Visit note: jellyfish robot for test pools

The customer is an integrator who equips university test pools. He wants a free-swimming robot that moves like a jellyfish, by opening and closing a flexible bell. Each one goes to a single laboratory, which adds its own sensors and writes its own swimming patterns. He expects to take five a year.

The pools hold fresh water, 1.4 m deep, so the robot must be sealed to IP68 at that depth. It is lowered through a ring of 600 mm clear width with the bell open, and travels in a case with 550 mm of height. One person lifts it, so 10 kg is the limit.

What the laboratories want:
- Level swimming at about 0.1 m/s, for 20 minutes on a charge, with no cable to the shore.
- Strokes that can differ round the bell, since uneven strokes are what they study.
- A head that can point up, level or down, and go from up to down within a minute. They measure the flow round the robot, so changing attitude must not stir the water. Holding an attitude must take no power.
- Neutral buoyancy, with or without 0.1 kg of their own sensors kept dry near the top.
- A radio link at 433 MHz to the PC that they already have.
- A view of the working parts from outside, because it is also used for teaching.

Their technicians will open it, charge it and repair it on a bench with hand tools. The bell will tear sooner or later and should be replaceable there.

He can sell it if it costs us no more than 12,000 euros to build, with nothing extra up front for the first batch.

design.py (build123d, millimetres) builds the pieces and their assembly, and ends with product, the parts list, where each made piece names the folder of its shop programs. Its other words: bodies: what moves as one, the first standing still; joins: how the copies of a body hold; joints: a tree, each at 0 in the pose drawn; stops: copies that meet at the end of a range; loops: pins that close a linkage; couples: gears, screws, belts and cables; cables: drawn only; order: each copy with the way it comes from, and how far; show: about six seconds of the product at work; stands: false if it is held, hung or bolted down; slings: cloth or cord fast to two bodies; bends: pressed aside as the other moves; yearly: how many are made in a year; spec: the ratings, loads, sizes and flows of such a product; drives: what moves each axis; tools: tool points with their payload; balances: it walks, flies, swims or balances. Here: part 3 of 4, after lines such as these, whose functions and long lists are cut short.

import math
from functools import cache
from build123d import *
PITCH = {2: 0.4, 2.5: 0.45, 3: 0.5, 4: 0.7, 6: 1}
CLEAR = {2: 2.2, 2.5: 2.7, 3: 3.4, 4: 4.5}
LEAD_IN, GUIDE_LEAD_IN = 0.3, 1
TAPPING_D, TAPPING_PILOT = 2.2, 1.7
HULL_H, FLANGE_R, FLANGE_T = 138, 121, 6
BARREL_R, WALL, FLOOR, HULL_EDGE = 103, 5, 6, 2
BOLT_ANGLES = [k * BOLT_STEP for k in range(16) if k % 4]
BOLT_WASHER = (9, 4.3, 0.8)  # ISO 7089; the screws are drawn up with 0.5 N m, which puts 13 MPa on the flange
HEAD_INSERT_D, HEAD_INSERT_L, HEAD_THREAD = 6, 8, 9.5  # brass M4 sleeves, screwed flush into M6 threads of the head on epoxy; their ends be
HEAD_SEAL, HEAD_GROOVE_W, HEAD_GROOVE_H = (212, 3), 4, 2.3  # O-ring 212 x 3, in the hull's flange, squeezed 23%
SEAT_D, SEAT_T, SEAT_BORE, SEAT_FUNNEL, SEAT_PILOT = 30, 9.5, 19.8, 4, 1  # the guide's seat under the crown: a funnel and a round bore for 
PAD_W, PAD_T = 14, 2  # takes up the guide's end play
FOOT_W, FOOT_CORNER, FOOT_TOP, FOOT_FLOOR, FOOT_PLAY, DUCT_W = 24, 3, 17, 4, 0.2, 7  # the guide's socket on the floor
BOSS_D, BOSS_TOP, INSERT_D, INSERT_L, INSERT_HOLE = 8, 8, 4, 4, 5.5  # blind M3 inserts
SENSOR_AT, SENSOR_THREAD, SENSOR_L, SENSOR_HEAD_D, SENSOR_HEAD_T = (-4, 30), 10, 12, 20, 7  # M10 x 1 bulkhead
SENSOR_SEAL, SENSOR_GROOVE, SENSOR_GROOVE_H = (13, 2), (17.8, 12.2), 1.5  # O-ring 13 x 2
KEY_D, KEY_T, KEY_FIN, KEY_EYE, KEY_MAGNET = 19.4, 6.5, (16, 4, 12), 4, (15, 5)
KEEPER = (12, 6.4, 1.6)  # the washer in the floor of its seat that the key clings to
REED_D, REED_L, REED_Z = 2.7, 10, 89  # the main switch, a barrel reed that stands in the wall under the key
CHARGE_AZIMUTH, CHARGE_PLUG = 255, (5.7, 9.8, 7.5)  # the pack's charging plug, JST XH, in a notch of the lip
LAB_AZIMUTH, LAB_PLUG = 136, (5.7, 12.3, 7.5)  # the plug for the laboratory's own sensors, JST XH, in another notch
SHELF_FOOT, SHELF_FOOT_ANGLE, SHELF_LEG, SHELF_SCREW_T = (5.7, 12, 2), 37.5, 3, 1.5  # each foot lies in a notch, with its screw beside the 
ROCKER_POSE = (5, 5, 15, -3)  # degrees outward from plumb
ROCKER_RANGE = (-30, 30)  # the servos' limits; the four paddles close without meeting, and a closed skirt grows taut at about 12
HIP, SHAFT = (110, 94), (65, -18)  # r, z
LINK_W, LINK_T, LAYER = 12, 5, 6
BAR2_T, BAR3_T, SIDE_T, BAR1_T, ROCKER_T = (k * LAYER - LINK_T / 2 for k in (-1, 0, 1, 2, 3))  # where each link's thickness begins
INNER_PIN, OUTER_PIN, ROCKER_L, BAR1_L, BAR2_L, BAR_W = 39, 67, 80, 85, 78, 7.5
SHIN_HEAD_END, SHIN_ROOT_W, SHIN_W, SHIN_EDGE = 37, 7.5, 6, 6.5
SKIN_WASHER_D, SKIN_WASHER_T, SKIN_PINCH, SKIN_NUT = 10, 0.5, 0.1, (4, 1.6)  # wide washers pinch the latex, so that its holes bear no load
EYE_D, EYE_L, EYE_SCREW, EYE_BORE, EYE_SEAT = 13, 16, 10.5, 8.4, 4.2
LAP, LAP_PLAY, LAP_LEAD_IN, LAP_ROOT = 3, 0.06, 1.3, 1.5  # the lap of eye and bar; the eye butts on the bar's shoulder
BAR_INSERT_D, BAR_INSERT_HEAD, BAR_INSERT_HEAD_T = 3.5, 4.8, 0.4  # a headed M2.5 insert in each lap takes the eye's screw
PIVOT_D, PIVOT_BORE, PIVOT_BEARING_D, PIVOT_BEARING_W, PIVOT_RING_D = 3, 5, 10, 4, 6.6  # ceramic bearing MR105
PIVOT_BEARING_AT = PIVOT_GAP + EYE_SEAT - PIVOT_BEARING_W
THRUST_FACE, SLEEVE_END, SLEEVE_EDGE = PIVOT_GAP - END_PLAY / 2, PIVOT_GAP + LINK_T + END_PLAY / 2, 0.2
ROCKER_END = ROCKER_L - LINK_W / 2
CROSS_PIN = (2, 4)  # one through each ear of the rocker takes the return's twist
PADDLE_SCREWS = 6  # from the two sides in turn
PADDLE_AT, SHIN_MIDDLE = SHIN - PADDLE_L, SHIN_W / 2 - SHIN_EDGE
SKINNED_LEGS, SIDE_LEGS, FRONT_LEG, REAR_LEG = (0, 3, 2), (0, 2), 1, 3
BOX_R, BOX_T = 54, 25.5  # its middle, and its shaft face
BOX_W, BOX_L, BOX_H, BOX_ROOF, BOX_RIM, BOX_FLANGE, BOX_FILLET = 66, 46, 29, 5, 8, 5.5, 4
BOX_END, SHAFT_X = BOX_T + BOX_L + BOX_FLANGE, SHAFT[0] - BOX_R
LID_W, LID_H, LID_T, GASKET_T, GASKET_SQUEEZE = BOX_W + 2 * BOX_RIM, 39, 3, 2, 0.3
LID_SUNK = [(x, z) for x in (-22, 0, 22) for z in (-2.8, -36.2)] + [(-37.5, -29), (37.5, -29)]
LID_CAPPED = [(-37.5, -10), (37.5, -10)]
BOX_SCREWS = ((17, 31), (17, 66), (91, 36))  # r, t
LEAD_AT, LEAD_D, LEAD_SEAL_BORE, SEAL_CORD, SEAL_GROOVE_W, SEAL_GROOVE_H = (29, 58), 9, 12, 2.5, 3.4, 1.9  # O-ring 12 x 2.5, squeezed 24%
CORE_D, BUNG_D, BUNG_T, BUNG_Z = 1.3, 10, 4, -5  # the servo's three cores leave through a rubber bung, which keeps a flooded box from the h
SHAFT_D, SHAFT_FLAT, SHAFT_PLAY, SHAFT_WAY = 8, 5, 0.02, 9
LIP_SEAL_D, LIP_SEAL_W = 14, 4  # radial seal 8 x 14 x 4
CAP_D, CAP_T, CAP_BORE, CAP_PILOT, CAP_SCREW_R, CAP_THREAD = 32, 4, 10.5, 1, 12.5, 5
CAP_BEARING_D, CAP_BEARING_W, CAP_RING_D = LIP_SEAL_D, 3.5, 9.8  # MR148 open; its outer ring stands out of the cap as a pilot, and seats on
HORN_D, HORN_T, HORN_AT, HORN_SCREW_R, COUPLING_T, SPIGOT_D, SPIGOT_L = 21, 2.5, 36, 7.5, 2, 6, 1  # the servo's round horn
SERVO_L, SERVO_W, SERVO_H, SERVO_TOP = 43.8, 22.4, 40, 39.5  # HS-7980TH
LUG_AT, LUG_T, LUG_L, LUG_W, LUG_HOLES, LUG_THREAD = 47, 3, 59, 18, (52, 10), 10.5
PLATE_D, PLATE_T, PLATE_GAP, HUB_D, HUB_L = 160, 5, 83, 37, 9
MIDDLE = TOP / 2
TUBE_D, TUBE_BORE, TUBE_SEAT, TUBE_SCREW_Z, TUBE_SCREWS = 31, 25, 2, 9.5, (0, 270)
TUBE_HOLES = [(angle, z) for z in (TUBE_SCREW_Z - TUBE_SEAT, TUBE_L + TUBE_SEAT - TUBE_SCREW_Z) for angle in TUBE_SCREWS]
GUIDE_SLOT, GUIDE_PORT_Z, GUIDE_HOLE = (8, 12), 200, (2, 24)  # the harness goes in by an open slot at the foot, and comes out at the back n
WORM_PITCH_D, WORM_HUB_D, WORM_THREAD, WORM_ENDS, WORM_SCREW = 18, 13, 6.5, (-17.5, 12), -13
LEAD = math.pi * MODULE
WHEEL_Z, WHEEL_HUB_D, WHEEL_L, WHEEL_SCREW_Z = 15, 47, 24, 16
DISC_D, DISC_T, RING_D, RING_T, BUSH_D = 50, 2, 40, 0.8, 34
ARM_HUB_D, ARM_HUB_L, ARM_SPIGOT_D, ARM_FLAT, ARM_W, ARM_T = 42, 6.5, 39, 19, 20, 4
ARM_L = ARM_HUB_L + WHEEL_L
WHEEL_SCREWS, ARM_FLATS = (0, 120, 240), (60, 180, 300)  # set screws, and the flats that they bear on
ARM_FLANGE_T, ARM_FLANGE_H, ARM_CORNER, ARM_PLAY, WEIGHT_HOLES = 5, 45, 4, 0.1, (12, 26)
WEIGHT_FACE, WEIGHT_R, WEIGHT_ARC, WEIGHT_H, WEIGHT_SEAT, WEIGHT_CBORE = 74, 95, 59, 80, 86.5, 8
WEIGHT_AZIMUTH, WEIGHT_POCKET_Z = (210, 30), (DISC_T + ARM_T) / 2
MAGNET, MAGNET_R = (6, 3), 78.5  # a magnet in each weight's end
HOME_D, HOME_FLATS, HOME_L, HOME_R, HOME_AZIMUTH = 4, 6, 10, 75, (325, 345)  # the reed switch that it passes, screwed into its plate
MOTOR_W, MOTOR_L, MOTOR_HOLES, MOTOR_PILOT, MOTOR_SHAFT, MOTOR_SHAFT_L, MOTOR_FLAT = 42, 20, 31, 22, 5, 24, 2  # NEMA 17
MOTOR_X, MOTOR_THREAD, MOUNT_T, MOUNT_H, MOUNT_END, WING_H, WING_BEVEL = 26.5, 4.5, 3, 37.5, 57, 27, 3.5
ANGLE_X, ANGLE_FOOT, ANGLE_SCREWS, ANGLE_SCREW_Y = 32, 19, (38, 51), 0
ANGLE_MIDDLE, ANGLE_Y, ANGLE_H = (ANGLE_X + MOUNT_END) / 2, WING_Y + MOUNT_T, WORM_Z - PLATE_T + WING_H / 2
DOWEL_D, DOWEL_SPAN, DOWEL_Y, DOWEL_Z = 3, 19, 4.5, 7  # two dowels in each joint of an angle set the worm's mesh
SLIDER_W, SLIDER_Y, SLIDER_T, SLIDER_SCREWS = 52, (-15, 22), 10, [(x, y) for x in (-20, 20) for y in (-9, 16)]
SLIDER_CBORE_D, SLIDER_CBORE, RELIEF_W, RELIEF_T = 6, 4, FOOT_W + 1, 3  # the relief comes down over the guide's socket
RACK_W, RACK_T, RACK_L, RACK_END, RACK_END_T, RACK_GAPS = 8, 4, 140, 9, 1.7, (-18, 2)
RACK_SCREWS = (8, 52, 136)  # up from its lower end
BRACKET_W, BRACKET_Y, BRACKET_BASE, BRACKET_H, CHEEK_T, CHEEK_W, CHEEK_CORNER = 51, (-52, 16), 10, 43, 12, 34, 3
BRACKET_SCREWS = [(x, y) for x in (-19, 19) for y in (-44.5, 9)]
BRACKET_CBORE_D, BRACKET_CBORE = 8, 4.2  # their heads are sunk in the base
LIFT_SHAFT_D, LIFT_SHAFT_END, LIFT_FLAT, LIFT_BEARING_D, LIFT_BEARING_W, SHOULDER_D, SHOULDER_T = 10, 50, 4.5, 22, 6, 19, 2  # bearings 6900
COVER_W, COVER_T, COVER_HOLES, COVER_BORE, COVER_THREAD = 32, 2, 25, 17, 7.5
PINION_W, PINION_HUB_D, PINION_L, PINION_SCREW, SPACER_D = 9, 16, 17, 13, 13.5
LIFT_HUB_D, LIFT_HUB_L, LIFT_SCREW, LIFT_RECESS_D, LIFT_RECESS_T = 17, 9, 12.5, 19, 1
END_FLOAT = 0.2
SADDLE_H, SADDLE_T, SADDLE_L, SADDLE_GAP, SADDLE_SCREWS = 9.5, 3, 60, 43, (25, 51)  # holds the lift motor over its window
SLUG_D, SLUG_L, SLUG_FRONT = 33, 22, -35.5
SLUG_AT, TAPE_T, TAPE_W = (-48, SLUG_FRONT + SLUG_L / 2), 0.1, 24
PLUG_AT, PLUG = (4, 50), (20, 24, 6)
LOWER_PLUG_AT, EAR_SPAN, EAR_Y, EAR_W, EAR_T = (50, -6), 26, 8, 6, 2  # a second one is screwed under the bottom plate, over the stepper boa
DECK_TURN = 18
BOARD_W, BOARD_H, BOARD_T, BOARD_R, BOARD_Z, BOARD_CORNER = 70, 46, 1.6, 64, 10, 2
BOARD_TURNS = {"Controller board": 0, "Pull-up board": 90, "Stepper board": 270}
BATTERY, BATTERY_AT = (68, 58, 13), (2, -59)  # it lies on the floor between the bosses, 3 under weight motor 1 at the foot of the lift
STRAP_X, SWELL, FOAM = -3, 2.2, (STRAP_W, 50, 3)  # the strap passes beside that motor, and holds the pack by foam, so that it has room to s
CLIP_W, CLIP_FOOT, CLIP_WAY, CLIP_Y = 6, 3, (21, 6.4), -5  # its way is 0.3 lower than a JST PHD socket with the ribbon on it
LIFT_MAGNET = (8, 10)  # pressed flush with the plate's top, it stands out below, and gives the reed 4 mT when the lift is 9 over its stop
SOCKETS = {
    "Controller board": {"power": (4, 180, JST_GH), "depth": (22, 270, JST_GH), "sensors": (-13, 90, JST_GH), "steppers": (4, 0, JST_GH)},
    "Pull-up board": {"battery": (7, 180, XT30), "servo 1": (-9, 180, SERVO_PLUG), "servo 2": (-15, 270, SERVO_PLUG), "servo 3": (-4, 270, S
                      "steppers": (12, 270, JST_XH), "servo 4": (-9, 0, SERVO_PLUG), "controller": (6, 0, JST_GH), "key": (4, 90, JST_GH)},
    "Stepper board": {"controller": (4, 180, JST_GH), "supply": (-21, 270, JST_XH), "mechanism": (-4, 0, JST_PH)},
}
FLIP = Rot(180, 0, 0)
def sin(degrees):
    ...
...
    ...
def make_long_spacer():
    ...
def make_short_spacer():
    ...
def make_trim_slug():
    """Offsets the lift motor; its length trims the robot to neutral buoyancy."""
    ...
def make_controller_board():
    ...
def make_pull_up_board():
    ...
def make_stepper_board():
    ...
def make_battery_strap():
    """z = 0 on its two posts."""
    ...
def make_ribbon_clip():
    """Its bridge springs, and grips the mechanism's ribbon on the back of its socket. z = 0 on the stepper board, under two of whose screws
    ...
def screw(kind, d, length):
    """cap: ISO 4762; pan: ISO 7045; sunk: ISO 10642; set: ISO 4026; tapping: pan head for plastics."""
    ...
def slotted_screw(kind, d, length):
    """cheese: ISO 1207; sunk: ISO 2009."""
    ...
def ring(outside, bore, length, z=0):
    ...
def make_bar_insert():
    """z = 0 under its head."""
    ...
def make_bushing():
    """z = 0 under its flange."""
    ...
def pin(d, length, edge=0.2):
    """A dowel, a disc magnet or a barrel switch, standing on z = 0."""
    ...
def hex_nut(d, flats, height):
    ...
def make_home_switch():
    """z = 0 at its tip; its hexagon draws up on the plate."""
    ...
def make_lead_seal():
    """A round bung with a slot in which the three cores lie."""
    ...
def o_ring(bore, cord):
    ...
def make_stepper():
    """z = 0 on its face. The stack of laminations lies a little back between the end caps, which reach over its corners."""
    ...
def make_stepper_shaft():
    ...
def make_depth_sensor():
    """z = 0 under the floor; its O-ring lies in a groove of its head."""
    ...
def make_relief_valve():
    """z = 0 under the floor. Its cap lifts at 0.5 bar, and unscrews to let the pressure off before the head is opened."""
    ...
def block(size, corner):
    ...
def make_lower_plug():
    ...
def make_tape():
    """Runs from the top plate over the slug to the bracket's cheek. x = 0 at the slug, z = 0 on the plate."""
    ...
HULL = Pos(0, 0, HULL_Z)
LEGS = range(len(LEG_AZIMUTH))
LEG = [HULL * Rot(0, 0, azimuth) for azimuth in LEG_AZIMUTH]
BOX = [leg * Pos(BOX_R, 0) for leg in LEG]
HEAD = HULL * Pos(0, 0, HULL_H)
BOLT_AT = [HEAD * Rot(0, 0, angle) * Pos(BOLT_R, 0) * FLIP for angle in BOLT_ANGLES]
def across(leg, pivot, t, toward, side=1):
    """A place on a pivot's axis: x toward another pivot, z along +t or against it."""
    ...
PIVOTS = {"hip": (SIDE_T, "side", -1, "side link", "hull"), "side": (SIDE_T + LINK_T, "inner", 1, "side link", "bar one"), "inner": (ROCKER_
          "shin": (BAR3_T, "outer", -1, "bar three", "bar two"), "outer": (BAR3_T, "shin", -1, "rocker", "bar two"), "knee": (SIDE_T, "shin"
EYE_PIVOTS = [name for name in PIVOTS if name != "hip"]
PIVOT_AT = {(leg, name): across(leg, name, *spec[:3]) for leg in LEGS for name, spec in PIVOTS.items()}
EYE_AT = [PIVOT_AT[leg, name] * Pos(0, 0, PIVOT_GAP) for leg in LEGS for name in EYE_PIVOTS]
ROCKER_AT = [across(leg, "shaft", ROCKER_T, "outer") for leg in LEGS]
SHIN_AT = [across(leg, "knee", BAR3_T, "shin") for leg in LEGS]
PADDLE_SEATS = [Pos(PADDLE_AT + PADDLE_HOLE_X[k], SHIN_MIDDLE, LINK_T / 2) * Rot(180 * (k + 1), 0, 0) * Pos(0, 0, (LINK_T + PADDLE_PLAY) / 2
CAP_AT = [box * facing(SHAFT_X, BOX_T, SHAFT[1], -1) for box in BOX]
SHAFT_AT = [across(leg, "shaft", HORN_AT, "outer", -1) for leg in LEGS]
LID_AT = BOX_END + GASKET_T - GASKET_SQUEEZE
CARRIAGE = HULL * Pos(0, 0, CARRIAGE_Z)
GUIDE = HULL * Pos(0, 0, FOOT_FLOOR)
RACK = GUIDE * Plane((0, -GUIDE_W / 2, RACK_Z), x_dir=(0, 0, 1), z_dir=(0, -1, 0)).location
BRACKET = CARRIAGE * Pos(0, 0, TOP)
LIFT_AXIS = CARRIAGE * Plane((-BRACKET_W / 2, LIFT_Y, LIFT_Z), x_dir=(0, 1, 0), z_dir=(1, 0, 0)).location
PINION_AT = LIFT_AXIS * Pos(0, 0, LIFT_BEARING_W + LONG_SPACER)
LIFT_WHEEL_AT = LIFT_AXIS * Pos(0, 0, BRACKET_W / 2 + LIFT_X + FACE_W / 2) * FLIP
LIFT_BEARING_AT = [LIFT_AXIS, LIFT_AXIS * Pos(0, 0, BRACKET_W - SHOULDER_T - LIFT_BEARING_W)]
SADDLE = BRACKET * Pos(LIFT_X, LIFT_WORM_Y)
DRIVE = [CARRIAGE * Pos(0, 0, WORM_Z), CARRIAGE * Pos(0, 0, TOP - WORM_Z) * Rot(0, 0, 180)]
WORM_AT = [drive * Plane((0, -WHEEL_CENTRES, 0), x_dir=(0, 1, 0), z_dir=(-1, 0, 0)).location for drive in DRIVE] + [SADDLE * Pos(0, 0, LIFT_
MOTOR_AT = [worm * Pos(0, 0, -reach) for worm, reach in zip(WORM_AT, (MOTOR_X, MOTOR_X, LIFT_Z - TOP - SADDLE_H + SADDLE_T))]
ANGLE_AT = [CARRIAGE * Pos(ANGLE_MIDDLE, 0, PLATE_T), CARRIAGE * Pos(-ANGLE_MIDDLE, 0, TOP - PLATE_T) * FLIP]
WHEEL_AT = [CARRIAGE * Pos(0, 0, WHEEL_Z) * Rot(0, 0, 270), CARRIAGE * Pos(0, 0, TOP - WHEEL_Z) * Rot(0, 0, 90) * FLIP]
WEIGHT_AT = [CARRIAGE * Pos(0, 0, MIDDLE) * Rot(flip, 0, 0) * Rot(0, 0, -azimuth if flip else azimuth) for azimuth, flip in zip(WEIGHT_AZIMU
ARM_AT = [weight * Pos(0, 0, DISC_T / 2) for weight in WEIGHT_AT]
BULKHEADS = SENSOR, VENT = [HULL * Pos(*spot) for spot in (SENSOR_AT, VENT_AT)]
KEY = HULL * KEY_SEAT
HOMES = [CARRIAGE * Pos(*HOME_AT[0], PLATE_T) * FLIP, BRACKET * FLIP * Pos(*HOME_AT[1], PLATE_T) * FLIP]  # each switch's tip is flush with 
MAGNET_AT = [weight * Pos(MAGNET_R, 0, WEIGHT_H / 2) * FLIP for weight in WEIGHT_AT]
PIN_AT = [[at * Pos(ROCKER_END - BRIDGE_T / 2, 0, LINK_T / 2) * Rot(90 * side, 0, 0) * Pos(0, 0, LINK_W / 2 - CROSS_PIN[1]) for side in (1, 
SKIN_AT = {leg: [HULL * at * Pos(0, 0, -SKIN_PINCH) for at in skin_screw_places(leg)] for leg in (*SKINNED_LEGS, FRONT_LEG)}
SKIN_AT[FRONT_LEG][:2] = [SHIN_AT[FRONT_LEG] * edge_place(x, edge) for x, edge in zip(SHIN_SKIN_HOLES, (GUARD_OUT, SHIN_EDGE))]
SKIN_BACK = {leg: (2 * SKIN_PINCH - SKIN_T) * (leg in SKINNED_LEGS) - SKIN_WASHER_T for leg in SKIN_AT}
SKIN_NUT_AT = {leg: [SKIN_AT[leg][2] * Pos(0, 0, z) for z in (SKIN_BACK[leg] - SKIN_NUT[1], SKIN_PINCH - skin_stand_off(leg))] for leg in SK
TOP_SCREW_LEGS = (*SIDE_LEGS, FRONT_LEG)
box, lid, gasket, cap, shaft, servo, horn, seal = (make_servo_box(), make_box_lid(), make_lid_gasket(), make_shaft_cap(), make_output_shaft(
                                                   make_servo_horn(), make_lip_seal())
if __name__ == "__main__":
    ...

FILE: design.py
    rocker, rocker_return, side_link, bar_one, bar_two, bar_three = make_rocker(), make_rocker_return(), make_side_link(), make_bar_one(), make_bar_two(), make_bar_three()
    eye, washer_nut, paddle, lead_seal = make_eye(), make_washer_nut(), make_paddle(), o_ring(LEAD_SEAL_BORE, SEAL_CORD)
    spacer, bung, skin_washer = make_pivot_spacer(), make_lead_seal(), ring(SKIN_WASHER_D, CLEAR[2], SKIN_WASHER_T)
    arm, wheel, weight, worm, mount, angle = make_arm(), make_arm_wheel(), make_weight(), make_worm(), make_motor_mount(), make_motor_angle()
    stepper, stepper_shaft, bar_insert, insert = make_stepper(), make_stepper_shaft(), make_bar_insert(), ring(INSERT_D, 3, INSERT_L, -INSERT_L)
    assembly = Compound(children=[
        HULL * make_hull(),  # Hull-1
        HEAD * make_head(),  # Head-1
        HEAD * Pos(0, 0, CEILING + SEAT_PILOT - SEAT_T) * make_guide_seat(),  # Guide seat-1
        HEAD * Pos(0, 0, CEILING + SEAT_PILOT - PAD_T) * make_guide_pad(),  # Guide pad-1
        HEAD * Pos(0, 0, -HEAD_GROOVE_H / 2) * o_ring(*HEAD_SEAL),  # Head seal-1
        *[at * ring(HEAD_INSERT_D, 4, HEAD_INSERT_L, -HEAD_INSERT_L) for at in BOLT_AT],  # Head insert
        *[at * Pos(0, 0, FLANGE_T) * ring(*BOLT_WASHER) for at in BOLT_AT],  # Head washer
        *[at * Pos(0, 0, FLANGE_T + BOLT_WASHER[2]) * screw("cap", 4, 16) for at in BOLT_AT],  # Head screw
        HULL * make_skin(),  # Skin-1
        *[at * skin_washer for leg in SKIN_AT for at in SKIN_AT[leg] + [SKIN_AT[leg][2] * Pos(0, 0, SKIN_BACK[leg])]],  # Skin washer
        *[at * Pos(0, 0, SKIN_WASHER_T) * screw("pan", 2, 6) for leg in SKIN_AT for at in SKIN_AT[leg][:2]],  # Skin screw
        *[SKIN_AT[leg][2] * Pos(0, 0, SKIN_WASHER_T) * screw("pan", 2, 16) for leg in TOP_SCREW_LEGS],  # Skin top screw
        SKIN_AT[REAR_LEG][2] * Pos(0, 0, SKIN_WASHER_T) * screw("pan", 2, 20),  # Skin rear screw-1
        *[at * hex_nut(2, *SKIN_NUT) for leg in SKIN_AT for at in SKIN_NUT_AT[leg]],  # Skin nut

        *[at * box for at in BOX],  # Servo box
        *[at * facing(0, BOX_END - GASKET_SQUEEZE / 2, 0) * gasket for at in BOX],  # Lid gasket
        *[at * facing(0, LID_AT, 0) * lid for at in BOX],  # Box lid
        *[at * facing(x, LID_AT + LID_T, z) * screw("sunk", 2, 10) for at in BOX for x, z in LID_SUNK],  # Lid screw
        *[at * facing(x, LID_AT + LID_T, z) * screw("cap", 2, 10) for at in BOX for x, z in LID_CAPPED],  # Lid cap screw
        *[at * Pos(*LEAD_AT, -SEAL_GROOVE_H / 2) * lead_seal for at in LEG],  # Box seal
        *[at * Pos(*LEAD_AT, BUNG_Z) * bung for at in LEG],  # Lead seal
        *[HULL * at * FLIP * insert for at in FLOOR_INSERTS],  # Insert
        *[at * Pos(*spot, -BOX_ROOF) * FLIP * screw("cap", 3, 10) for at in LEG for spot in BOX_SCREWS],  # Box screw
        *[at * Pos(0, 0, -CAP_PILOT - LIP_SEAL_W) * seal for at in CAP_AT],  # Lip seal
        *[at * cap for at in CAP_AT],  # Shaft cap
        *[at * Pos(x, y, CAP_T) * screw("sunk", 2, 8) for at in CAP_AT for x, y in CAP_SCREWS],  # Cap screw
        *[at * Pos(0, 0, -CAP_PILOT) * ring(CAP_BEARING_D, CAP_RING_D + 0.1, CAP_BEARING_W) for at in CAP_AT],  # Output bearing outer ring
        *[at * Pos(0, 0, -CAP_PILOT) * ring(CAP_RING_D, SHAFT_D, CAP_BEARING_W) for at in CAP_AT],  # Output bearing inner ring
        *[at * facing(SHAFT_X, SERVO_TOP, SHAFT[1], -1) * servo for at in BOX],  # Servo
        *[at * Pos(0, 0, HORN_AT - SERVO_TOP) * horn for at in SHAFT_AT],  # Servo horn
        *[at * facing(x, LUG_AT + LUG_T, z) * screw("cap", 4, 12) for at in BOX for x, z in LUG_SCREWS],  # Lug screw
        *[at * shaft for at in SHAFT_AT],  # Output shaft
        *[at * Pos(0, side * HORN_SCREW_R, COUPLING_T) * screw("pan", 2.5, 5) for at in SHAFT_AT for side in (-1, 1)],  # Horn screw

        *[at * rocker for at in ROCKER_AT],  # Rocker
        *[at * FLIP * ring(7, 3.2, 0.5) for at in ROCKER_AT],  # Rocker washer
        *[at * FLIP * Pos(0, 0, 0.5) * screw("pan", 3, 8) for at in ROCKER_AT],  # Rocker screw
        *[at * Pos(OUTER_PIN, 0, BAR3_T - ROCKER_T) * rocker_return for at in ROCKER_AT],  # Rocker return
        *[at * Pos(ROCKER_END, 0, LINK_T / 2) * Rot(0, 90, 0) * screw("cap", 2.5, 10) for at in ROCKER_AT],  # Return screw
        *[at * pin(*CROSS_PIN) for ears in PIN_AT for at in ears],  # Cross pin
        *[across(leg, "hip", SIDE_T, "knee") * side_link for leg in LEGS],  # Side link
        *[across(leg, "inner", BAR1_T, "side") * bar_one for leg in LEGS],  # Bar one
        *[across(leg, "outer", BAR2_T, "shin") * bar_two for leg in LEGS],  # Bar two
        *[at * bar_three for at in SHIN_AT],  # Bar three
        *[at * Pos(EYE_SCREW, 0) * bar_insert for at in EYE_AT],  # Bar insert
        *[at * eye for at in EYE_AT],  # Eye
        *[at * Pos(EYE_SCREW, 0, LINK_T) * slotted_screw("sunk", 2.5, 5) for at in EYE_AT],  # Eye screw
        *[at * ring(PIVOT_BEARING_D, PIVOT_RING_D + 0.1, PIVOT_BEARING_W, PIVOT_BEARING_AT) for at in PIVOT_AT.values()],  # Pivot bearing outer ring
        *[at * ring(PIVOT_RING_D, PIVOT_BORE, PIVOT_BEARING_W, PIVOT_BEARING_AT) for at in PIVOT_AT.values()],  # Pivot bearing inner ring
        *[at * spacer for at in PIVOT_AT.values()],  # Pivot spacer
        *[at * Pos(0, 0, -LINK_T) * FLIP * slotted_screw("cheese", 3, 16) for at in PIVOT_AT.values()],  # Pivot screw
        *[at * Pos(0, 0, SLEEVE_END) * washer_nut for at in PIVOT_AT.values()],  # Washer nut
        *[at * Pos(PADDLE_AT, SHIN_W - SHIN_EDGE, LINK_T / 2) * paddle for at in SHIN_AT],  # Paddle
        *[at * seat * screw("pan", 2, 10) for at in SHIN_AT for seat in PADDLE_SEATS],  # Paddle screw

        GUIDE * make_guide(),  # Guide-1
        GUIDE * GUIDE_PORT * make_bushing(),  # Cable bushing-1
        RACK * make_rack(),  # Rack-1
        *[RACK * Pos(x, 0, RACK_T) * screw("sunk", 3, 8) for x in RACK_SCREWS[:-1]],  # Rack screw
        RACK * Pos(RACK_SCREWS[-1], 0, RACK_END_T) * screw("cap", 3, 5),  # Rack top screw-1
        CARRIAGE * make_bottom_plate(),  # Bottom plate-1
        *[CARRIAGE * Pos(x, y, PLATE_T) * insert for x, y in ANGLE_INSERTS],  # Angle insert
        *[CARRIAGE * Pos(x, y) * FLIP * insert for x, y in SLIDER_SCREWS],  # Slider insert
        BRACKET * FLIP * make_top_plate(),  # Top plate-1
        CARRIAGE * Pos(0, 0, TUBE_SEAT) * make_central_tube(),  # Central tube-1
        *[CARRIAGE * radial(a, HUB_D / 2, z + TUBE_SEAT) * screw("cap", 3, 6) for a, z in TUBE_HOLES],  # Tube screw
        CARRIAGE * Pos(0, 0, -SLIDER_T) * make_lower_slider(),  # Lower slider-1
        *[CARRIAGE * Pos(x, y, SLIDER_CBORE - SLIDER_T) * FLIP * screw("cap", 3, 10) for x, y in SLIDER_SCREWS],  # Slider screw
        BRACKET * make_upper_slider(),  # Upper slider-1
        CARRIAGE * Pos(0, 0, MIDDLE - DISC_T / 2) * make_parting_disc(),  # Parting disc-1
        *[at * Pos(0, 0, ARM_L + END_FLOAT) * make_retaining_ring() for at in ARM_AT],  # Retaining ring
        *[at * arm for at in ARM_AT],  # Arm
        *[at * make_arm_bush() for at in ARM_AT],  # Arm bush
        *[at * wheel for at in WHEEL_AT],  # Arm wheel
        *[at * radial(a, ARM_FLAT + 5, WHEEL_SCREW_Z) * screw("set", 4, 5) for at in WHEEL_AT for a in WHEEL_SCREWS],  # Wheel set screw
        *[at * weight for at in WEIGHT_AT],  # Weight
        *[at * Pos(WEIGHT_SEAT, y, z) * Rot(0, 90, 0) * screw("cap", 4, 12) for at in WEIGHT_AT for y, z in grid(*WEIGHT_HOLES, y=WEIGHT_POCKET_Z)],  # Weight screw
        *[at * stepper for at in MOTOR_AT],  # Stepper
        *[at * stepper_shaft for at in MOTOR_AT],  # Stepper shaft
        *[at * Pos(x, y, MOUNT_T) * screw("pan", 3, 6) for at in MOTOR_AT for x, y in MOTOR_SCREWS],  # Motor screw
        *[at * worm for at in WORM_AT],  # Worm
        *[at * radial(180, MOTOR_FLAT + 4, WORM_SCREW) * screw("set", 3, 4) for at in WORM_AT],  # Worm set screw
        *[at * mount for at in DRIVE],  # Motor mount
        *[at * angle for at in ANGLE_AT],  # Motor angle
        *[at * facing(x, ANGLE_Y + MOUNT_T, 0) * screw("cap", 3, 6) for at in DRIVE for x in ANGLE_SCREWS],  # Wing screw
        *[at * Pos(x - ANGLE_MIDDLE, ANGLE_SCREW_Y, MOUNT_T) * screw("cap", 3, 6) for at in ANGLE_AT for x in ANGLE_SCREWS],  # Angle screw
        *[at * dowel * FLIP * pin(DOWEL_D, MOUNT_T + PLATE_T, LEAD_IN) for at in ANGLE_AT for dowel in ANGLE_DOWELS[:2]],  # Angle dowel
        *[at * dowel * FLIP * pin(DOWEL_D, 2 * MOUNT_T, LEAD_IN) for at in ANGLE_AT for dowel in ANGLE_DOWELS[2:]],  # Wing dowel
        *[at * pin(*MAGNET) for at in MAGNET_AT],  # Home magnet
        CARRIAGE * Pos(*LIFT_MAGNET_AT, PLATE_T) * FLIP * pin(*LIFT_MAGNET),  # Lift magnet-1
        *[at * make_home_switch() for at in HOMES],  # Home switch
        SADDLE * make_motor_saddle(),  # Motor saddle-1
        *[SADDLE * Pos(x, y, SADDLE_H) * screw("sunk", 3, 14) for x, y in grid(*SADDLE_SCREWS)],  # Saddle screw
        BRACKET * make_lift_bracket(),  # Lift bracket-1
        *[BRACKET * Pos(x, y, BRACKET_BASE - BRACKET_CBORE) * screw("cap", 4, 10) for x, y in BRACKET_SCREWS],  # Bracket screw
        LIFT_AXIS * FLIP * make_bearing_cover(),  # Bearing cover-1
        *[LIFT_AXIS * FLIP * Pos(x, y, COVER_T) * screw("cap", 3, 8) for x, y in COVER_SCREWS],  # Cover screw
        *[at * ring(LIFT_BEARING_D, 13.9, LIFT_BEARING_W) for at in LIFT_BEARING_AT],  # Lift bearing outer ring
        *[at * ring(13.8, LIFT_SHAFT_D, LIFT_BEARING_W) for at in LIFT_BEARING_AT],  # Lift bearing inner ring
        LIFT_AXIS * make_lift_shaft(),  # Lift shaft-1
        LIFT_AXIS * Pos(0, 0, LIFT_BEARING_W) * make_long_spacer(),  # Long spacer-1
        PINION_AT * make_pinion(),  # Pinion-1
        PINION_AT * radial(90, LIFT_FLAT + 4, PINION_SCREW) * screw("set", 3, 4),  # Pinion set screw-1
        PINION_AT * Pos(0, 0, PINION_L) * make_short_spacer(),  # Short spacer-1
        LIFT_WHEEL_AT * make_lift_wheel(),  # Lift wheel-1
        LIFT_WHEEL_AT * radial(-90, LIFT_FLAT + 4, LIFT_SCREW) * screw("set", 3, 4),  # Lift set screw-1
        BRACKET * Pos(SLUG_AT[0], SLUG_FRONT + SLUG_L, SLUG_D / 2) * Rot(90, 0, 0) * make_trim_slug(),  # Trim slug-1
        BRACKET * Pos(*SLUG_AT) * make_tape(),  # Tape-1
        BRACKET * Pos(*PLUG_AT) * block(PLUG, 0.5),  # Harness plug-1
        CARRIAGE * LOWER_PLUG * make_lower_plug(),  # Lower plug-1
        *[CARRIAGE * LOWER_PLUG * Pos(*ear, EAR_T) * screw("tapping", TAPPING_D, 6.5) for ear in EARS],  # Plug screw

        HULL * board_place("Controller board") * make_controller_board(),  # Controller board-1
        HULL * board_place("Pull-up board") * make_pull_up_board(),  # Pull-up board-1
        HULL * board_place("Stepper board") * make_stepper_board(),  # Stepper board-1
        *[HULL * at * Pos(0, 0, BOARD_T) * screw("tapping", TAPPING_D, 6.5) for at in DECK_POSTS],  # Deck screw
        HULL * CLIP_PLACE * make_ribbon_clip(),  # Ribbon clip-1
        *[HULL * at * Pos(0, 0, BOARD_T + CLIP_FOOT) * screw("tapping", TAPPING_D, 9.5) for at in CLIP_POSTS],  # Clip screw
        HULL * BATTERY_PLACE * block(BATTERY, 2),  # Battery-1
        HULL * STRAP_PLACE * make_battery_strap(),  # Battery strap-1
        HULL * BATTERY_PLACE * Pos(STRAP_X, 0, BATTERY[2] + SWELL - FOAM[2]) * block(FOAM, 0.5),  # Battery pad-1
        SENSOR * make_depth_sensor(),  # Depth sensor-1
        VENT * make_relief_valve(),  # Relief valve-1
        *[at * Pos(0, 0, -SENSOR_GROOVE_H / 2) * o_ring(*SENSOR_SEAL) for at in BULKHEADS],  # Sensor seal
        *[at * Pos(0, 0, FLOOR) * hex_nut(SENSOR_THREAD, 16, 5) for at in BULKHEADS],  # Sensor nut
        HULL * CHARGE_SEAT * block(CHARGE_PLUG, 0.3),  # Charging plug-1
        HULL * LAB_SEAT * block(LAB_PLUG, 0.3),  # Sensor plug-1
        HULL * SHELF * make_sensor_shelf(),  # Sensor shelf-1
        *[HULL * SHELF * at * Pos(0, 0, SHELF_FOOT[2]) * screw("tapping", TAPPING_D, 6.5) for at in SHELF_SCREWS],  # Shelf screw
        HULL * MAIN_REED * pin(REED_D, REED_L),  # Reed switch-1
        HULL * KEEPER_SEAT * ring(*KEEPER),  # Switch keeper-1
        KEY * pin(*KEY_MAGNET),  # Switch magnet-1
        KEY * make_switch_key(),  # Switch key-1
    ])


# ================================================================ the product
def point(place, *xyz):
    return [round(v, 3) for v in (place * Pos(*(xyz or (0, 0, 0)))).position]


def way(place, *xyz):
    return [round(v, 5) for v in (place * Pos(*xyz)).position - place.position]


def copies(name, each, block_number=0):
    """The copies of a piece that belong to one leg, drive or arm."""
    return [f"{name}-{block_number * each + k + 1}" for k in range(each)]


def at_pivot(name, leg, pivot):
    among = EYE_PIVOTS if name.startswith(("Eye", "Bar")) else list(PIVOTS)
    return copies(name, len(among), leg)[among.index(pivot)]


def made(material, finish, **more):
    return {"material": material, "finish": finish, **more}


def stainless(name):
    return {"bought": name, "finish": "stainless steel"}


def black(name):
    return {"bought": name, "finish": "blackened steel"}

def wet_black(name):
    return {"bought": name, "material": "stainless steel 316", "finish": "blackened steel"}


def thread(d, start, end, male=False, pitch=None):
    return {"male": male, "d": d, "pitch": pitch or PITCH[d], "from": list(start), "to": list(end)}


BRASS, BRONZE, ALUMINIUM = "brass C360", "phosphor bronze", "aluminium 6061-T6"
# Glass-filled nylon loses half its stiffness when soaked, so only the stout links are cut in it; the slender bar 3 and the seats of seals and bearings
# are PBT and acetal, which take up next to no water
NYLON, ACETAL, PBT = "PA6-GF30", "acetal (POM)", "PBT-GF30"
BLACK, IVORY, OLD_BRASS = "#1b1b1d plastic", "#d9d6bd plastic", "brass"
MADE = {
    "Hull": made("PA12", IVORY), "Head": made("acrylic", "clear"), "Guide seat": made("acrylic", "clear"), "Skin": made("rubber NR", "#e4dfc6 rubber"),
    "Servo box": made(ACETAL, BLACK), "Box lid": made(ACETAL, BLACK), "Lid gasket": made("silicone", "#8b8d96 rubber"), "Shaft cap": made(ALUMINIUM, "black anodised aluminium"),
    "Output shaft": made("stainless steel 316", "stainless steel"), "Rocker": made(ALUMINIUM, "aluminium"), "Rocker return": made(ALUMINIUM, "black anodised aluminium"),
    "Side link": made(NYLON, BLACK), "Bar one": made(NYLON, BLACK), "Bar two": made(NYLON, BLACK), "Bar three": made(PBT, BLACK), "Eye": made(PBT, BLACK),
    "Washer nut": made(ALUMINIUM, "aluminium"), "Paddle": made("PA12", "#2a2a2d plastic"),
    "Guide": made("stainless steel 304", "stainless steel"), "Rack": made("steel C45", "nickel"), "Bottom plate": made(ACETAL, "white plastic"),
    "Top plate": made(BRASS, OLD_BRASS), "Central tube": made("stainless steel 303", "stainless steel"), "Lower slider": made(ACETAL, "white plastic"),
    "Upper slider": made(ACETAL, "white plastic"), "Parting disc": made("stainless steel 303", "stainless steel"), "Retaining ring": made("stainless steel 303", "stainless steel"),
    "Arm": made(ALUMINIUM, "aluminium"), "Arm bush": made(BRONZE, "bronze"), "Arm wheel": made(BRONZE, "bronze"), "Weight": made(BRASS, OLD_BRASS), "Worm": made("steel C45", "nickel"),
    "Motor mount": made(ALUMINIUM, "aluminium"), "Motor angle": made(ALUMINIUM, "aluminium"), "Motor saddle": made(BRASS, OLD_BRASS), "Lift bracket": made(BRASS, OLD_BRASS),
    "Bearing cover": made(BRASS, OLD_BRASS), "Lift shaft": made("stainless steel 303", "stainless steel"), "Long spacer": made(BRASS, OLD_BRASS), "Short spacer": made(BRASS, OLD_BRASS),
    "Pinion": made("steel C45", "nickel"), "Lift wheel": made(BRONZE, "bronze"), "Trim slug": made("copper", "copper"),
    "Controller board": made("FR4", "green plastic"), "Pull-up board": made("FR4", "green plastic"), "Stepper board": made("FR4", "green plastic"), "Battery strap": made("PA12", IVORY),
    "Pivot spacer": made("stainless steel 316", "stainless steel"), "Guide pad": made("rubber NBR", "black rubber"), "Switch key": made("PA12", IVORY),
    "Ribbon clip": made("PA12", IVORY), "Sensor shelf": made("PA12", IVORY),
}
SERVO = "digital servo HS-7980TH 7.4 V 4.3 N m, titanium gears, with round horn"
STEPPER = "stepper motor NEMA 17, 42 x 20, 0.13 N m, 1 A"
PIVOT_BEARING, OUTPUT_BEARING = "ceramic ball bearing MR105, 5 x 10 x 4", "ceramic ball bearing MR148, 8 x 14 x 3.5"
BOUGHT = {
    "Head seal": {"bought": "ORING {}x{}".format(*HEAD_SEAL), "material": "rubber NBR"}, "Box seal": {"bought": f"ORING {LEAD_SEAL_BORE}x{SEAL_CORD}", "material": "rubber NBR"},
    "Sensor seal": {"bought": "ORING {}x{}".format(*SENSOR_SEAL), "material": "rubber NBR"},
    "Lip seal": {"bought": "radial shaft seal 8 x 14 x 4, steel-reinforced", "material": "rubber NBR", "finish": "black rubber", "grams": 1},
    "Lead seal": {"bought": "split cable seal for a flat three-core lead, in a hole of 9", "material": "rubber NBR", "finish": "black rubber", "grams": 0.3},
    "Servo": {"bought": SERVO, "finish": "black plastic", "grams": 73},
    "Servo horn": {"bought": SERVO, "finish": "aluminium", "grams": 5,
                   "threads": [thread(2.5, (0, y, SERVO_TOP - HORN_AT), (0, y, SERVO_TOP - HORN_AT - HORN_T)) for y in (-HORN_SCREW_R, HORN_SCREW_R)]},
    "Stepper": {"bought": STEPPER, "finish": "aluminium", "grams": 134, "threads": [thread(3, (x, y, 0), (x, y, -MOTOR_THREAD)) for x, y in MOTOR_SCREWS]},
    "Stepper shaft": {"bought": STEPPER, "finish": "steel", "grams": 6},
    "Pivot bearing outer ring": {"bought": PIVOT_BEARING, "material": "ceramic", "finish": "white plastic", "grams": 0.7},
    "Pivot bearing inner ring": {"bought": PIVOT_BEARING, "material": "ceramic", "finish": "white plastic", "grams": 0.3},
    "Output bearing outer ring": {"bought": OUTPUT_BEARING, "material": "ceramic", "finish": "white plastic", "grams": 1},
    "Output bearing inner ring": {"bought": OUTPUT_BEARING, "material": "ceramic", "finish": "white plastic", "grams": 0.5},
    "Lift bearing outer ring": {"bought": "BEARING 6900"}, "Lift bearing inner ring": {"bought": "BEARING 6900"},
    "Battery": {"bought": "LiPo battery pack 7.4 V 2600 mAh 10C with protection circuit, thermistor and balance charging lead", "finish": "#8e9299 plastic", "grams": 115},
    "Battery pad": {"bought": "self-adhesive soft foam tape 12 x 3, 50 long", "material": "foam", "finish": "black rubber", "grams": 0.1},
    "Depth sensor": {"bought": "pressure sensor MS5837 3.3 V in a bulkhead M10 x 1", "finish": "red anodised aluminium", "grams": 8,
                     "threads": [thread(SENSOR_THREAD, (0, 0, SENSOR_L), (0, 0, 1), True, 1)]},
    "Relief valve": {"bought": "pressure relief valve 0.5 bar with bleed cap, in a bulkhead M10 x 1", "finish": "black anodised aluminium", "grams": 10,
                     "threads": [thread(SENSOR_THREAD, (0, 0, SENSOR_L), (0, 0, 1), True, 1)]},
    "Sensor nut": {"bought": "ISO4035 M10x1"}, "Harness plug": {"bought": "16-way keyed plug and socket, 2.54 mm, 3 A", "finish": "#27407c plastic", "grams": 4},
    "Lower plug": {"bought": "16-way keyed plug and socket with mounting ears, 2.54 mm, 3 A", "finish": "#27407c plastic", "grams": 5},
    "Charging plug": {"bought": "3-way plug JST XH, 3 A", "finish": "white plastic", "grams": 0.4},
    "Sensor plug": {"bought": "4-way plug JST XH, 3 A", "finish": "white plastic", "grams": 0.5},
    "Reed switch": {"bought": "barrel reed switch 2.7 x 10, normally open, 30 V 0.25 A, with lead", "finish": "black plastic", "grams": 0.5},
    "Home magnet": {"bought": "MAGNET 6x3"}, "Lift magnet": {"bought": "MAGNET 8x10"},  # both N42
    "Home switch": {"bought": "screw-in reed switch M4 x 5 with hexagon head, normally open, 30 V 0.25 A, with lead", "finish": "stainless steel", "grams": 1,
                    "threads": [thread(HOME_D, (0, 0, PLATE_T), (0, 0, 0), True)]},
    "Tape": {"bought": "clear adhesive tape 24 mm", "material": "PET", "finish": "clear", "grams": 0.2, "flexible": True},
    "Switch magnet": {"bought": "disc magnet N42, 15 x 5, epoxy-coated", "finish": "black paint", "grams": 6.5},
    "Switch keeper": {"bought": "washer 6.4 x 12 x 1.6, magnetic stainless", "material": "stainless steel 430", "finish": "stainless steel", "grams": 1},
    "Cable bushing": {"bought": "flanged nylon bush 6 x 8 x 4, flange 12 x 1", "material": "PA6", "finish": BLACK, "grams": 0.2},
    "Bar insert": {**stainless("knurled heat-set insert M2.5 with head, 3.5 x 3"), "grams": 0.15, "threads": [thread(2.5, (0, 0, LAP), (0, 0, -BAR_INSERT_HEAD_T))]},
    **{name: {"bought": "INSERT M3x4"} for name in ("Insert", "Angle insert", "Slider insert")},
    "Head insert": {"bought": "screw-in threaded sleeve, M4 inside and M6 outside, 8 long", "material": BRASS, "finish": "brass", "grams": 0.9,
                    "threads": [thread(d, (0, 0, 0), (0, 0, -HEAD_INSERT_L), male) for d, male in ((HEAD_INSERT_D, True), (4, False))]},
    "Cross pin": stainless("ISO2338 2x4"), "Angle dowel": {"bought": "ISO2338 3x8"}, "Wing dowel": {"bought": "ISO2338 3x6"},
    "Rocker washer": stainless("ISO7089 M3"), "Skin washer": {**stainless("large washer 2.2 x 10 x 0.5"), "grams": 0.3}, "Skin nut": stainless("ISO4032 M2"),
    "Deck screw": {"bought": "TAPPING 2.2x6.5"}, "Shelf screw": {"bought": "TAPPING 2.2x6.5"}, "Clip screw": {"bought": "TAPPING 2.2x9.5"}, "Plug screw": {"bought": "TAPPING 2.2x6.5"}, "Skin rear screw": stainless("ISO7045 M2x20"),
    # screws that get wet are A4 stainless, blackened where the heads are black; those in metal on a moving part, and the washer nuts, take threadlocker
    "Head screw": wet_black("ISO4762 M4x16"), "Head washer": wet_black("ISO7089 M4"), "Box screw": wet_black("ISO4762 M3x10"), "Lid screw": wet_black("ISO10642 M2x10"),
    "Lid cap screw": wet_black("ISO4762 M2x10"), "Cap screw": wet_black("ISO10642 M2x8"), "Return screw": wet_black("ISO4762 M2.5x10"), "Rocker screw": stainless("ISO7045 M3x8"),
    "Eye screw": {**stainless("slotted countersunk screw ISO 2009 M2.5 x 5"), "material": "stainless steel 316", "grams": 0.25, "threads": [thread(2.5, (0, 0, -1.5), (0, 0, -5), True)]},
    "Pivot screw": {**stainless("slotted cheese head screw ISO 1207 M3 x 16"), "material": "stainless steel 316", "grams": 1.1, "threads": [thread(3, (0, 0, 0), (0, 0, -16), True)]},
    "Paddle screw": stainless("ISO7045 M2x10"), "Skin top screw": stainless("ISO7045 M2x16"), "Skin screw": stainless("ISO7045 M2x6"),
    "Lug screw": black("ISO4762 M4x12"), "Horn screw": stainless("ISO7045 M2.5x5"), "Rack screw": black("ISO10642 M3x8"), "Rack top screw": black("ISO4762 M3x5"),
    "Tube screw": black("ISO4762 M3x6"), "Slider screw": black("ISO4762 M3x10"), "Wheel set screw": black("ISO4026 M4x5"), "Weight screw": black("ISO4762 M4x12"),
    "Motor screw": black("ISO7045 M3x6"), "Worm set screw": black("ISO4026 M3x4"), "Wing screw": black("ISO4762 M3x6"), "Angle screw": black("ISO4762 M3x6"),
    "Saddle screw": black("ISO10642 M3x14"), "Bracket screw": black("ISO4762 M4x10"), "Cover screw": black("ISO4762 M3x8"), "Pinion set screw": black("ISO4026 M3x4"),
    "Lift set screw": black("ISO4026 M3x4"),
}


def skin_fixings(leg):
    """What holds the skin to a leg: a washer and a screw at each of two places on bar 3; then lock nut, nut, two washers and screw on the side link."""
    k = list(SKIN_AT).index(leg)
    washers, screws, nuts = copies("Skin washer", 4, k), copies("Skin screw", 2, k), copies("Skin nut", 2, k)
    top_screw = f"Skin top screw-{TOP_SCREW_LEGS.index(leg) + 1}" if leg in TOP_SCREW_LEGS else "Skin rear screw-1"
    return [washers[0], screws[0]], [washers[1], screws[1]], [nuts[1], nuts[0], washers[3], washers[2], top_screw]


def leg_bodies(leg):
    n = leg + 1
    bodies = {"rocker": [f"{name}-{n}" for name in ("Rocker", "Rocker washer", "Rocker screw", "Rocker return", "Return screw", "Output shaft", "Servo horn", "Output bearing inner ring")]
              + copies("Horn screw", 2, leg) + copies("Cross pin", 2, leg),
              "side link": [f"Side link-{n}"], "bar one": [f"Bar one-{n}"], "bar two": [f"Bar two-{n}"],
              "bar three": [f"Bar three-{n}", f"Paddle-{n}", *copies("Paddle screw", PADDLE_SCREWS, leg)]}
    for pivot, (*_, link, eye_body) in PIVOTS.items():
        bodies[link] += [at_pivot(name, leg, pivot) for name in ("Pivot screw", "Pivot spacer", "Pivot bearing inner ring", "Washer nut")]
        if pivot in EYE_PIVOTS:
            bodies[eye_body] += [at_pivot(name, leg, pivot) for name in ("Eye", "Eye screw", "Bar insert", "Pivot bearing outer ring")]
    for body, fixing in zip(("bar three", "bar three", "side link"), skin_fixings(leg)):
        bodies[body] += fixing
    return {f"{name} {n}": members for name, members in bodies.items()}


def leg_joints(leg):
    n, axis = leg + 1, way(LEG[leg], 0, -1, 0)
    hinge = lambda name, on, moves, pivot: {"name": f"{name} {n}", "type": "hinge", "on": on, "moves": f"{moves} {n}", "at": point(PIVOT_AT[leg, pivot], 0, 0, LINK_T / 2), "axis": axis}
    return [{"name": f"leg {n}", "type": "hinge", "on": "hull", "moves": f"rocker {n}", "at": point(CAP_AT[leg]), "axis": axis, "range": [end - ROCKER_POSE[leg] for end in ROCKER_RANGE]},
            hinge("hip", "hull", "side link", "hip"), hinge("knee", f"side link {n}", "bar three", "knee"),
            hinge("inner pin", f"rocker {n}", "bar one", "inner"), hinge("outer pin", f"rocker {n}", "bar two", "outer")]


def leg_loops(leg):
    return [{"between": [f"{body} {leg + 1}" for body in PIVOTS[pivot][3:]], "at": point(PIVOT_AT[leg, pivot], 0, 0, LINK_T / 2), "axis": way(LEG[leg], 0, -1, 0)} for pivot in ("side", "shin")]


def every(**counts):
    return [copy for name, count in counts.items() for copy in copies(name.replace("_", " "), count)]


BODIES = {
    "hull": ["Hull-1"],
    **{name: members for leg in LEGS for name, members in leg_bodies(leg).items()},
    "carriage": every(Bottom_plate=1, Angle_insert=2, Slider_insert=4, Top_plate=1, Central_tube=1, Tube_screw=4, Lower_slider=1, Slider_screw=4, Upper_slider=1, Parting_disc=1, Retaining_ring=2, Stepper=3,
                      Motor_screw=12, Motor_mount=2, Motor_angle=2, Wing_screw=4, Angle_screw=4, Motor_saddle=1, Saddle_screw=4, Lift_bracket=1, Bracket_screw=4, Bearing_cover=1,
                      Cover_screw=4, Lift_bearing_outer_ring=2, Trim_slug=1, Tape=1, Harness_plug=1, Lower_plug=1, Plug_screw=2, Angle_dowel=4, Wing_dowel=4, Home_switch=2, Lift_magnet=1),
    "lift shaft": every(Lift_shaft=1, Lift_bearing_inner_ring=2, Long_spacer=1, Pinion=1, Pinion_set_screw=1, Short_spacer=1, Lift_wheel=1, Lift_set_screw=1),
    **{f"arm {k + 1}": [f"{name}-{k + 1}" for name in ("Arm", "Arm bush", "Arm wheel", "Weight", "Home magnet")] + copies("Wheel set screw", 3, k) + copies("Weight screw", 4, k) for k in range(2)},
    **{f"worm {k}": [f"Worm-{k}", f"Stepper shaft-{k}", f"Worm set screw-{k}"] for k in (1, 2, 3)},
}

# ---------------------------------------------------------------- order of assembly
ABOVE, BELOW = [0, 0, 1], [0, 0, -1]


def put(what, side=ABOVE, travel=25, **more):
    return {"put": [what] if isinstance(what, str) else what, "from": side, "travel": travel, **more}


def group(name, first, *steps):
    return {"group": name, "steps": [{"put": [first] if isinstance(first, str) else first}, *steps]}


def box_steps(leg):
    n, ahead, behind = leg + 1, way(LEG[leg], 0, 1, 0), way(LEG[leg], 0, -1, 0)
    return [group(f"servo {n}", [f"Servo-{n}", f"Servo horn-{n}"], put(f"Output shaft-{n}", behind), put(copies("Horn screw", 2, leg), behind)),
            group(f"cap {n}", f"Shaft cap-{n}", put([f"Output bearing {side} ring-{n}" for side in ("outer", "inner")], ahead)),
            group(f"box {n}", f"Servo box-{n}", put(f"Lip seal-{n}", behind), put(f"@cap {n}", behind), put(copies("Cap screw", 3, leg), behind), put(f"@servo {n}", ahead, 70),
                  put(copies("Lug screw", 4, leg), ahead, 45), put(f"Lid gasket-{n}", ahead), put(f"Box lid-{n}", ahead),
                  put(copies("Lid screw", len(LID_SUNK), leg) + copies("Lid cap screw", len(LID_CAPPED), leg), ahead),
                  put(f"Rocker-{n}", behind), put(f"Rocker washer-{n}", behind), put(f"Rocker screw-{n}", behind), put(f"Lead seal-{n}"), put(f"Box seal-{n}")),
            put(f"@box {n}", BELOW, 100), put(copies("Box screw", len(BOX_SCREWS), leg), BELOW, 50)]


def leg_steps(leg):
    n, ahead, behind = leg + 1, way(LEG[leg], 0, 1, 0), way(LEG[leg], 0, -1, 0)
    part = lambda name, pivot: at_pivot(name, leg, pivot)
    eye_side = lambda pivot: way(PIVOT_AT[leg, pivot], 0, 0, 1)
    link_side = lambda pivot: way(PIVOT_AT[leg, pivot], 0, 0, -1)
    bearing = lambda pivot: put([part(f"Pivot bearing {side} ring", pivot) for side in ("outer", "inner")], link_side(pivot), 12)
    eye = lambda pivot: [put(part("Bar insert", pivot), link_side(pivot), 12), put(part("Eye", pivot), eye_side(pivot), 12), put(part("Eye screw", pivot), eye_side(pivot), 12), bearing(pivot)]
    stud = lambda pivot: put(part("Pivot screw", pivot), link_side(pivot), 20)
    spacer = lambda pivot, side: put(part("Pivot spacer", pivot), side(pivot), 12)
    nut = lambda pivot: put(part("Washer nut", pivot), eye_side(pivot), 10)
    return [bearing("hip"), spacer("hip", link_side), put(f"Side link-{n}", way(LEG[leg], 1, 0, 0), 40), stud("hip"), nut("hip"),
            group(f"bar one {n}", f"Bar one-{n}", *eye("side"), *eye("inner"), spacer("side", link_side), spacer("inner", link_side)),
            put(f"@bar one {n}", BELOW, 130), stud("side"), nut("side"), stud("inner"), nut("inner"),
            group(f"return {n}", f"Rocker return-{n}", stud("outer"), spacer("outer", eye_side)), put(f"@return {n}", way(ROCKER_AT[leg], 1, 0, 0), 40), put(f"Return screw-{n}", way(ROCKER_AT[leg], 1, 0, 0)),
            *[put(copy, way(at, 0, 0, 1), 8) for copy, at in zip(copies("Cross pin", 2, leg), PIN_AT[leg])],
            group(f"bar three {n}", f"Bar three-{n}", *eye("knee"), spacer("knee", link_side), stud("shin"), spacer("shin", eye_side),
                  put(f"Paddle-{n}", way(SHIN_AT[leg], 0, 1, 0)), *[put(copies("Paddle screw", PADDLE_SCREWS, leg)[k::2], side, 45) for k, side in enumerate((behind, ahead))]),
            put(f"@bar three {n}", behind, 30), stud("knee"), nut("knee"),
            group(f"bar two {n}", f"Bar two-{n}", *eye("shin"), *eye("outer")), put(f"@bar two {n}", behind, 15), nut("shin"), nut("outer")]


def drive_steps(k, off_plate):
    """A weight motor with its mount and angle, onto its plate."""
    n = k + 1
    return [group(f"drive {n}", f"Motor mount-{n}", put([f"Stepper-{n}", f"Stepper shaft-{n}"], way(MOTOR_AT[k], 0, 0, -1), 60), put(copies("Motor screw", 4, k), way(MOTOR_AT[k], 0, 0, 1)),
                  put(copies("Wing dowel", 2, k), way(DRIVE[k], 0, 1, 0)), put(f"Motor angle-{n}", way(DRIVE[k], 0, 1, 0)), put(copies("Wing screw", 2, k), way(DRIVE[k], 0, 1, 0))),
            put(copies("Angle dowel", 2, k), off_plate), put(f"@drive {n}", off_plate), put(copies("Angle screw", 2, k), off_plate, 40)]


def arm_group(k):
    n, hub_side = k + 1, way(ARM_AT[k], 0, 0, 1)
    return group(f"arm {n}", f"Arm-{n}", put(f"Arm bush-{n}", hub_side, 35), put(f"Arm wheel-{n}", hub_side, 30),
                 *[put(copy, way(WHEEL_AT[k] * Rot(0, 0, a), 1, 0, 0), 10) for copy, a in zip(copies("Wheel set screw", 3, k), WHEEL_SCREWS)])


def worm_steps(k):
    """The worm is screwed along its motor's shaft into mesh."""
    return [put(f"Worm-{k + 1}", way(WORM_AT[k], 0, 0, 1), 32, lead=LEAD, at=point(WORM_AT[k])), put(f"Worm set screw-{k + 1}", way(WORM_AT[k], -1, 0, 0), 10)]


def tube_screws(end):
    return [put(copy, [cos(a), sin(a), 0], 12) for copy, a in zip(copies("Tube screw", len(TUBE_SCREWS), end), TUBE_SCREWS)]


LEFT, RIGHT, FRONT, BACK = [-1, 0, 0], [1, 0, 0], [0, -1, 0], [0, 1, 0]
ORDER = [
    {"put": ["Hull-1"]}, put(every(Insert=len(FLOOR_INSERTS)), BELOW),
    group("sensor", "Depth sensor-1", put("Sensor seal-1")), put("@sensor", BELOW), group("valve", "Relief valve-1", put("Sensor seal-2")), put("@valve", BELOW),
    put(every(Sensor_nut=len(BULKHEADS)), travel=140), put("Switch keeper-1", way(KEY, 0, 0, 1)),
    {"put": ["Reed switch-1"], "path": [way(KEY, 0, 0, -15), [0, 0, 60]]},
    *[step for leg in LEGS for step in box_steps(leg)],
    put([f"{name}-1" for name in BOARD_TURNS] + ["Battery-1"], travel=140), group("strap", "Battery strap-1", put("Battery pad-1", BELOW)), put("@strap", travel=140),
    put(every(Deck_screw=len(DECK_POSTS)), travel=140), put("Ribbon clip-1", travel=140), put(every(Clip_screw=len(CLIP_POSTS)), travel=140),
    put("Charging plug-1"), put("Sensor plug-1"), put("Head seal-1"),
    arm_group(0), arm_group(1), group("top plate", "Top plate-1", put("Home switch-2"), *drive_steps(1, BELOW)),
    *[group(f"weight {k + 1}", f"Weight-{k + 1}", put(f"Home magnet-{k + 1}", way(WEIGHT_AT[k], 0, 0, 1))) for k in range(2)],
    group("guide", "Guide-1", put("Rack-1", FRONT), put(every(Rack_screw=2, Rack_top_screw=1), FRONT)),
    group("lift motor", "Motor saddle-1", put(["Stepper-3", "Stepper shaft-3"], BELOW, 40), put(copies("Motor screw", 4, 2))),
    group("mechanism", "Bottom plate-1", put(every(Angle_insert=2)), put(every(Slider_insert=4), BELOW),
          put("Lift magnet-1"), put("Home switch-1", BELOW), put("Lower plug-1", BELOW), put(every(Plug_screw=len(EARS)), BELOW),
          put("Lower slider-1", BELOW), put(every(Slider_screw=4), BELOW), put("Central tube-1"), *tube_screws(0), *drive_steps(0, ABOVE),
          put("Retaining ring-1", travel=90), put("@arm 1", travel=90), put("Parting disc-1", travel=60), put("@arm 2", travel=70), put("Retaining ring-2"),
          put("@top plate", travel=60), *tube_screws(1), *worm_steps(0), *worm_steps(1),
          put("Upper slider-1"), put("Lift bracket-1"), put(every(Bracket_screw=4), travel=55), put(["Lift bearing outer ring-2", "Lift bearing inner ring-2"], LEFT, 60),
          put("@guide", travel=220), put("Cable bushing-1", BACK, 10),
          put("@lift motor", travel=50), put(every(Saddle_screw=4)),
          put("Short spacer-1", LEFT, 60), put("Pinion-1", FRONT, 45), put("Long spacer-1", LEFT, 40),
          put(["Lift bearing outer ring-1", "Lift bearing inner ring-1"], LEFT), put("Lift shaft-1", LEFT, 80), put("Pinion set screw-1"), put("Bearing cover-1", LEFT),
          put(every(Cover_screw=4), LEFT), put("Lift wheel-1", RIGHT, 40), put("Lift set screw-1"), *worm_steps(2), put("Harness plug-1"), put("Trim slug-1", travel=50), put("Tape-1", travel=50),
          *[step for k in range(2) for step in (put(f"@weight {k + 1}", way(WEIGHT_AT[k], 1, 0, 0)), put(copies("Weight screw", 4, k), way(WEIGHT_AT[k], 1, 0, 0)))]),
    put("@mechanism", travel=145), put("Sensor shelf-1", travel=60), put(every(Shelf_screw=len(SHELF_SCREWS)), travel=60),
    group("head", "Head-1", put("Guide seat-1", BELOW, 90), put("Guide pad-1", BELOW, 90), put(every(Head_insert=len(BOLT_ANGLES)), BELOW)), put("@head", travel=95),
    *[step for n, a in enumerate(BOLT_ANGLES, 1) for step in (group(f"head screw {n}", f"Head screw-{n}", put(f"Head washer-{n}")),
                                                              {"put": [f"@head screw {n}"], "path": [[0, 0, -20], [40 * cos(a), 40 * sin(a), 0]]})],
    *[step for leg in LEGS for step in leg_steps(leg)],
    *[put(copy, way(SKIN_AT[leg][2], 0, 0, 1)) for leg in SKIN_AT for copy in skin_fixings(leg)[2][:-2]],
    put("Skin-1", travel=400),
    *[put(copy, way(at, 0, 0, 1), 25) for leg in SKIN_AT for fixing, at in zip(skin_fixings(leg), SKIN_AT[leg]) for copy in fixing[-2:]],
    group("key", "Switch key-1", put("Switch magnet-1", way(KEY, 0, 0, -1))), put("@key", way(KEY, 0, 0, 1)),
]

# ---------------------------------------------------------------- cables
DECK = HULL * Rot(0, 0, DECK_TURN)
UNDER = CARRIAGE * Rot(0, 0, DECK_TURN)
CRAWL = 8.7  # flat leads lie this high, over the bosses and under the boards


def mouth(board, socket):
    """A socket's mouth on its board, and the way it faces."""
    along, faces, _ = SOCKETS[board][socket]
    return {0: (BOARD_W / 2, along), 90: (along, BOARD_H / 2), 180: (-BOARD_W / 2, along), 270: (along, -BOARD_H / 2)}[faces], faces


def plugged(board, socket, straight=9, aside=0):
    """The last stretch of a lead, into its socket."""
    at, faces = mouth(board, socket)
    place = HULL * board_place(board) * Pos(*at, BOARD_T + 1.5) * Rot(0, 0, faces)
    return [("hull", point(place, straight, aside, 0)), ("hull", point(place, -SOCKETS[board][socket][2], aside, 0))]


def on(body, place, *spots):
    return [(body, point(place, *spot)) for spot in spots]


def cable(d, colour, corners):
    """A lead along these corners, each rounded to a little over three diameters."""
    spots = [Vector(spot) for _, spot in corners]
    runs = [(b - a).normalized() for a, b in zip(spots, spots[1:])]
    through = [(corners[0][0], spots[0], runs[0])]
    for (body, _), spot, before, after in zip(corners[1:], spots[1:], runs, runs[1:]):
        reach = 3.3 * d * tan(before.get_angle(after) / 2)
        through += [(body, spot - before * reach, before), (body, spot + after * reach, after)]
    through.append((corners[-1][0], spots[-1], runs[-1]))
    return {"d": d, "finish": f"{colour} rubber", "through": [[body, [round(v, 2) for v in spot], [round(v, 3) for v in run]] for body, spot, run in through]}


def beside(corners, gap):
    """The same way, that far to its left in plan."""
    spots = [Vector(spot) for _, spot in corners]
    runs = [Vector((b - a).X, (b - a).Y) for a, b in zip(spots, spots[1:])]
    lefts = [Vector(-run.Y, run.X).normalized() if run.length > 0.1 else Vector(0, 0) for run in runs]
    return [(body, tuple(spot + (a + b) / (1 + a.dot(b)) * gap)) for (body, _), spot, a, b in zip(corners, spots, [lefts[0], *lefts], [*lefts, lefts[-1]])]


def servo_lead(leg, height, *over_floor):
    """Three cores: minus, plus and pulse."""
    case_end, (r, t) = BOX_R - SERVO_L / 2, LEAD_AT
    in_box = on("hull", LEG[leg], (case_end, 72, -21), (case_end - 4.6, 72, -21), (r, t, -13))
    in_hull = on("hull", LEG[leg], (r, t, height)) + on("hull", DECK, *over_floor) + plugged("Pull-up board", f"servo {leg + 1}")
    return [cable(CORE_D, colour, beside(in_box, gap)[:-1] + on("hull", LEG[leg], (r + gap, t, -13), (r + gap, t, 1)) + beside(in_hull, gap))
            for colour, gap in (("black", -CORE_D), ("red", 0), ("#d8b322", CORE_D))]


def lower_plug(x, end, straight=9):
    """The last stretch of a lead, into one end of the lower blue plug."""
    return on("carriage", CARRIAGE * LANE, *[(x, end * (PLUG[1] / 2 + out), -PLUG[2] / 2) for out in (straight, 0)])


def mechanism_ribbon():
    """From the lower blue plug out along its lane, back over the stepper board and through the clip, and round into its socket."""
    in_clip = BOARD_Z + BOARD_T + CLIP_WAY[1] - 0.4
    return cable(1, "#c9c2c0", lower_plug(0, 1, 32)[::-1] + on("hull", HULL * LANE, (0, 58, 20), (0, 21, 20), (0, 13, 16), (0, -12, 16), (0, -18, in_clip), (0, -45, in_clip))
                 + on("hull", DECK, (60, -50, 10)) + plugged("Stepper board", "mechanism", 3))


def harness(side, colour):
    """A sleeved bundle from the lower blue plug up the hollow guide to the upper one, with a loop at each end for the lift."""
    x, entry_z, exit_z, plug_end = 1.25 * side, FLOOR + 3.5, FOOT_FLOOR + GUIDE_PORT_Z, PLUG_AT[1] + PLUG[1] / 2
    return cable(2.4, colour, lower_plug(-4 - x, -1, 20)[::-1] + on("carriage", UNDER, (26 - x, -23 + x, -4))
                 + on("hull", HULL, (29 + x, -10 + x, 10.5), (17 + x / 2, x, entry_z), (-2.5, x, entry_z), (x, -1.8, 60), (x, -1.8, exit_z), (x, 24, exit_z), (x - 36, 42, 197 + x))
                 + on("carriage", BRACKET, (x - 26, 68, 15 + x), (PLUG_AT[0] + 3 * x, plug_end + 14, PLUG[2] / 2), (PLUG_AT[0] + 3 * x, plug_end, PLUG[2] / 2)))
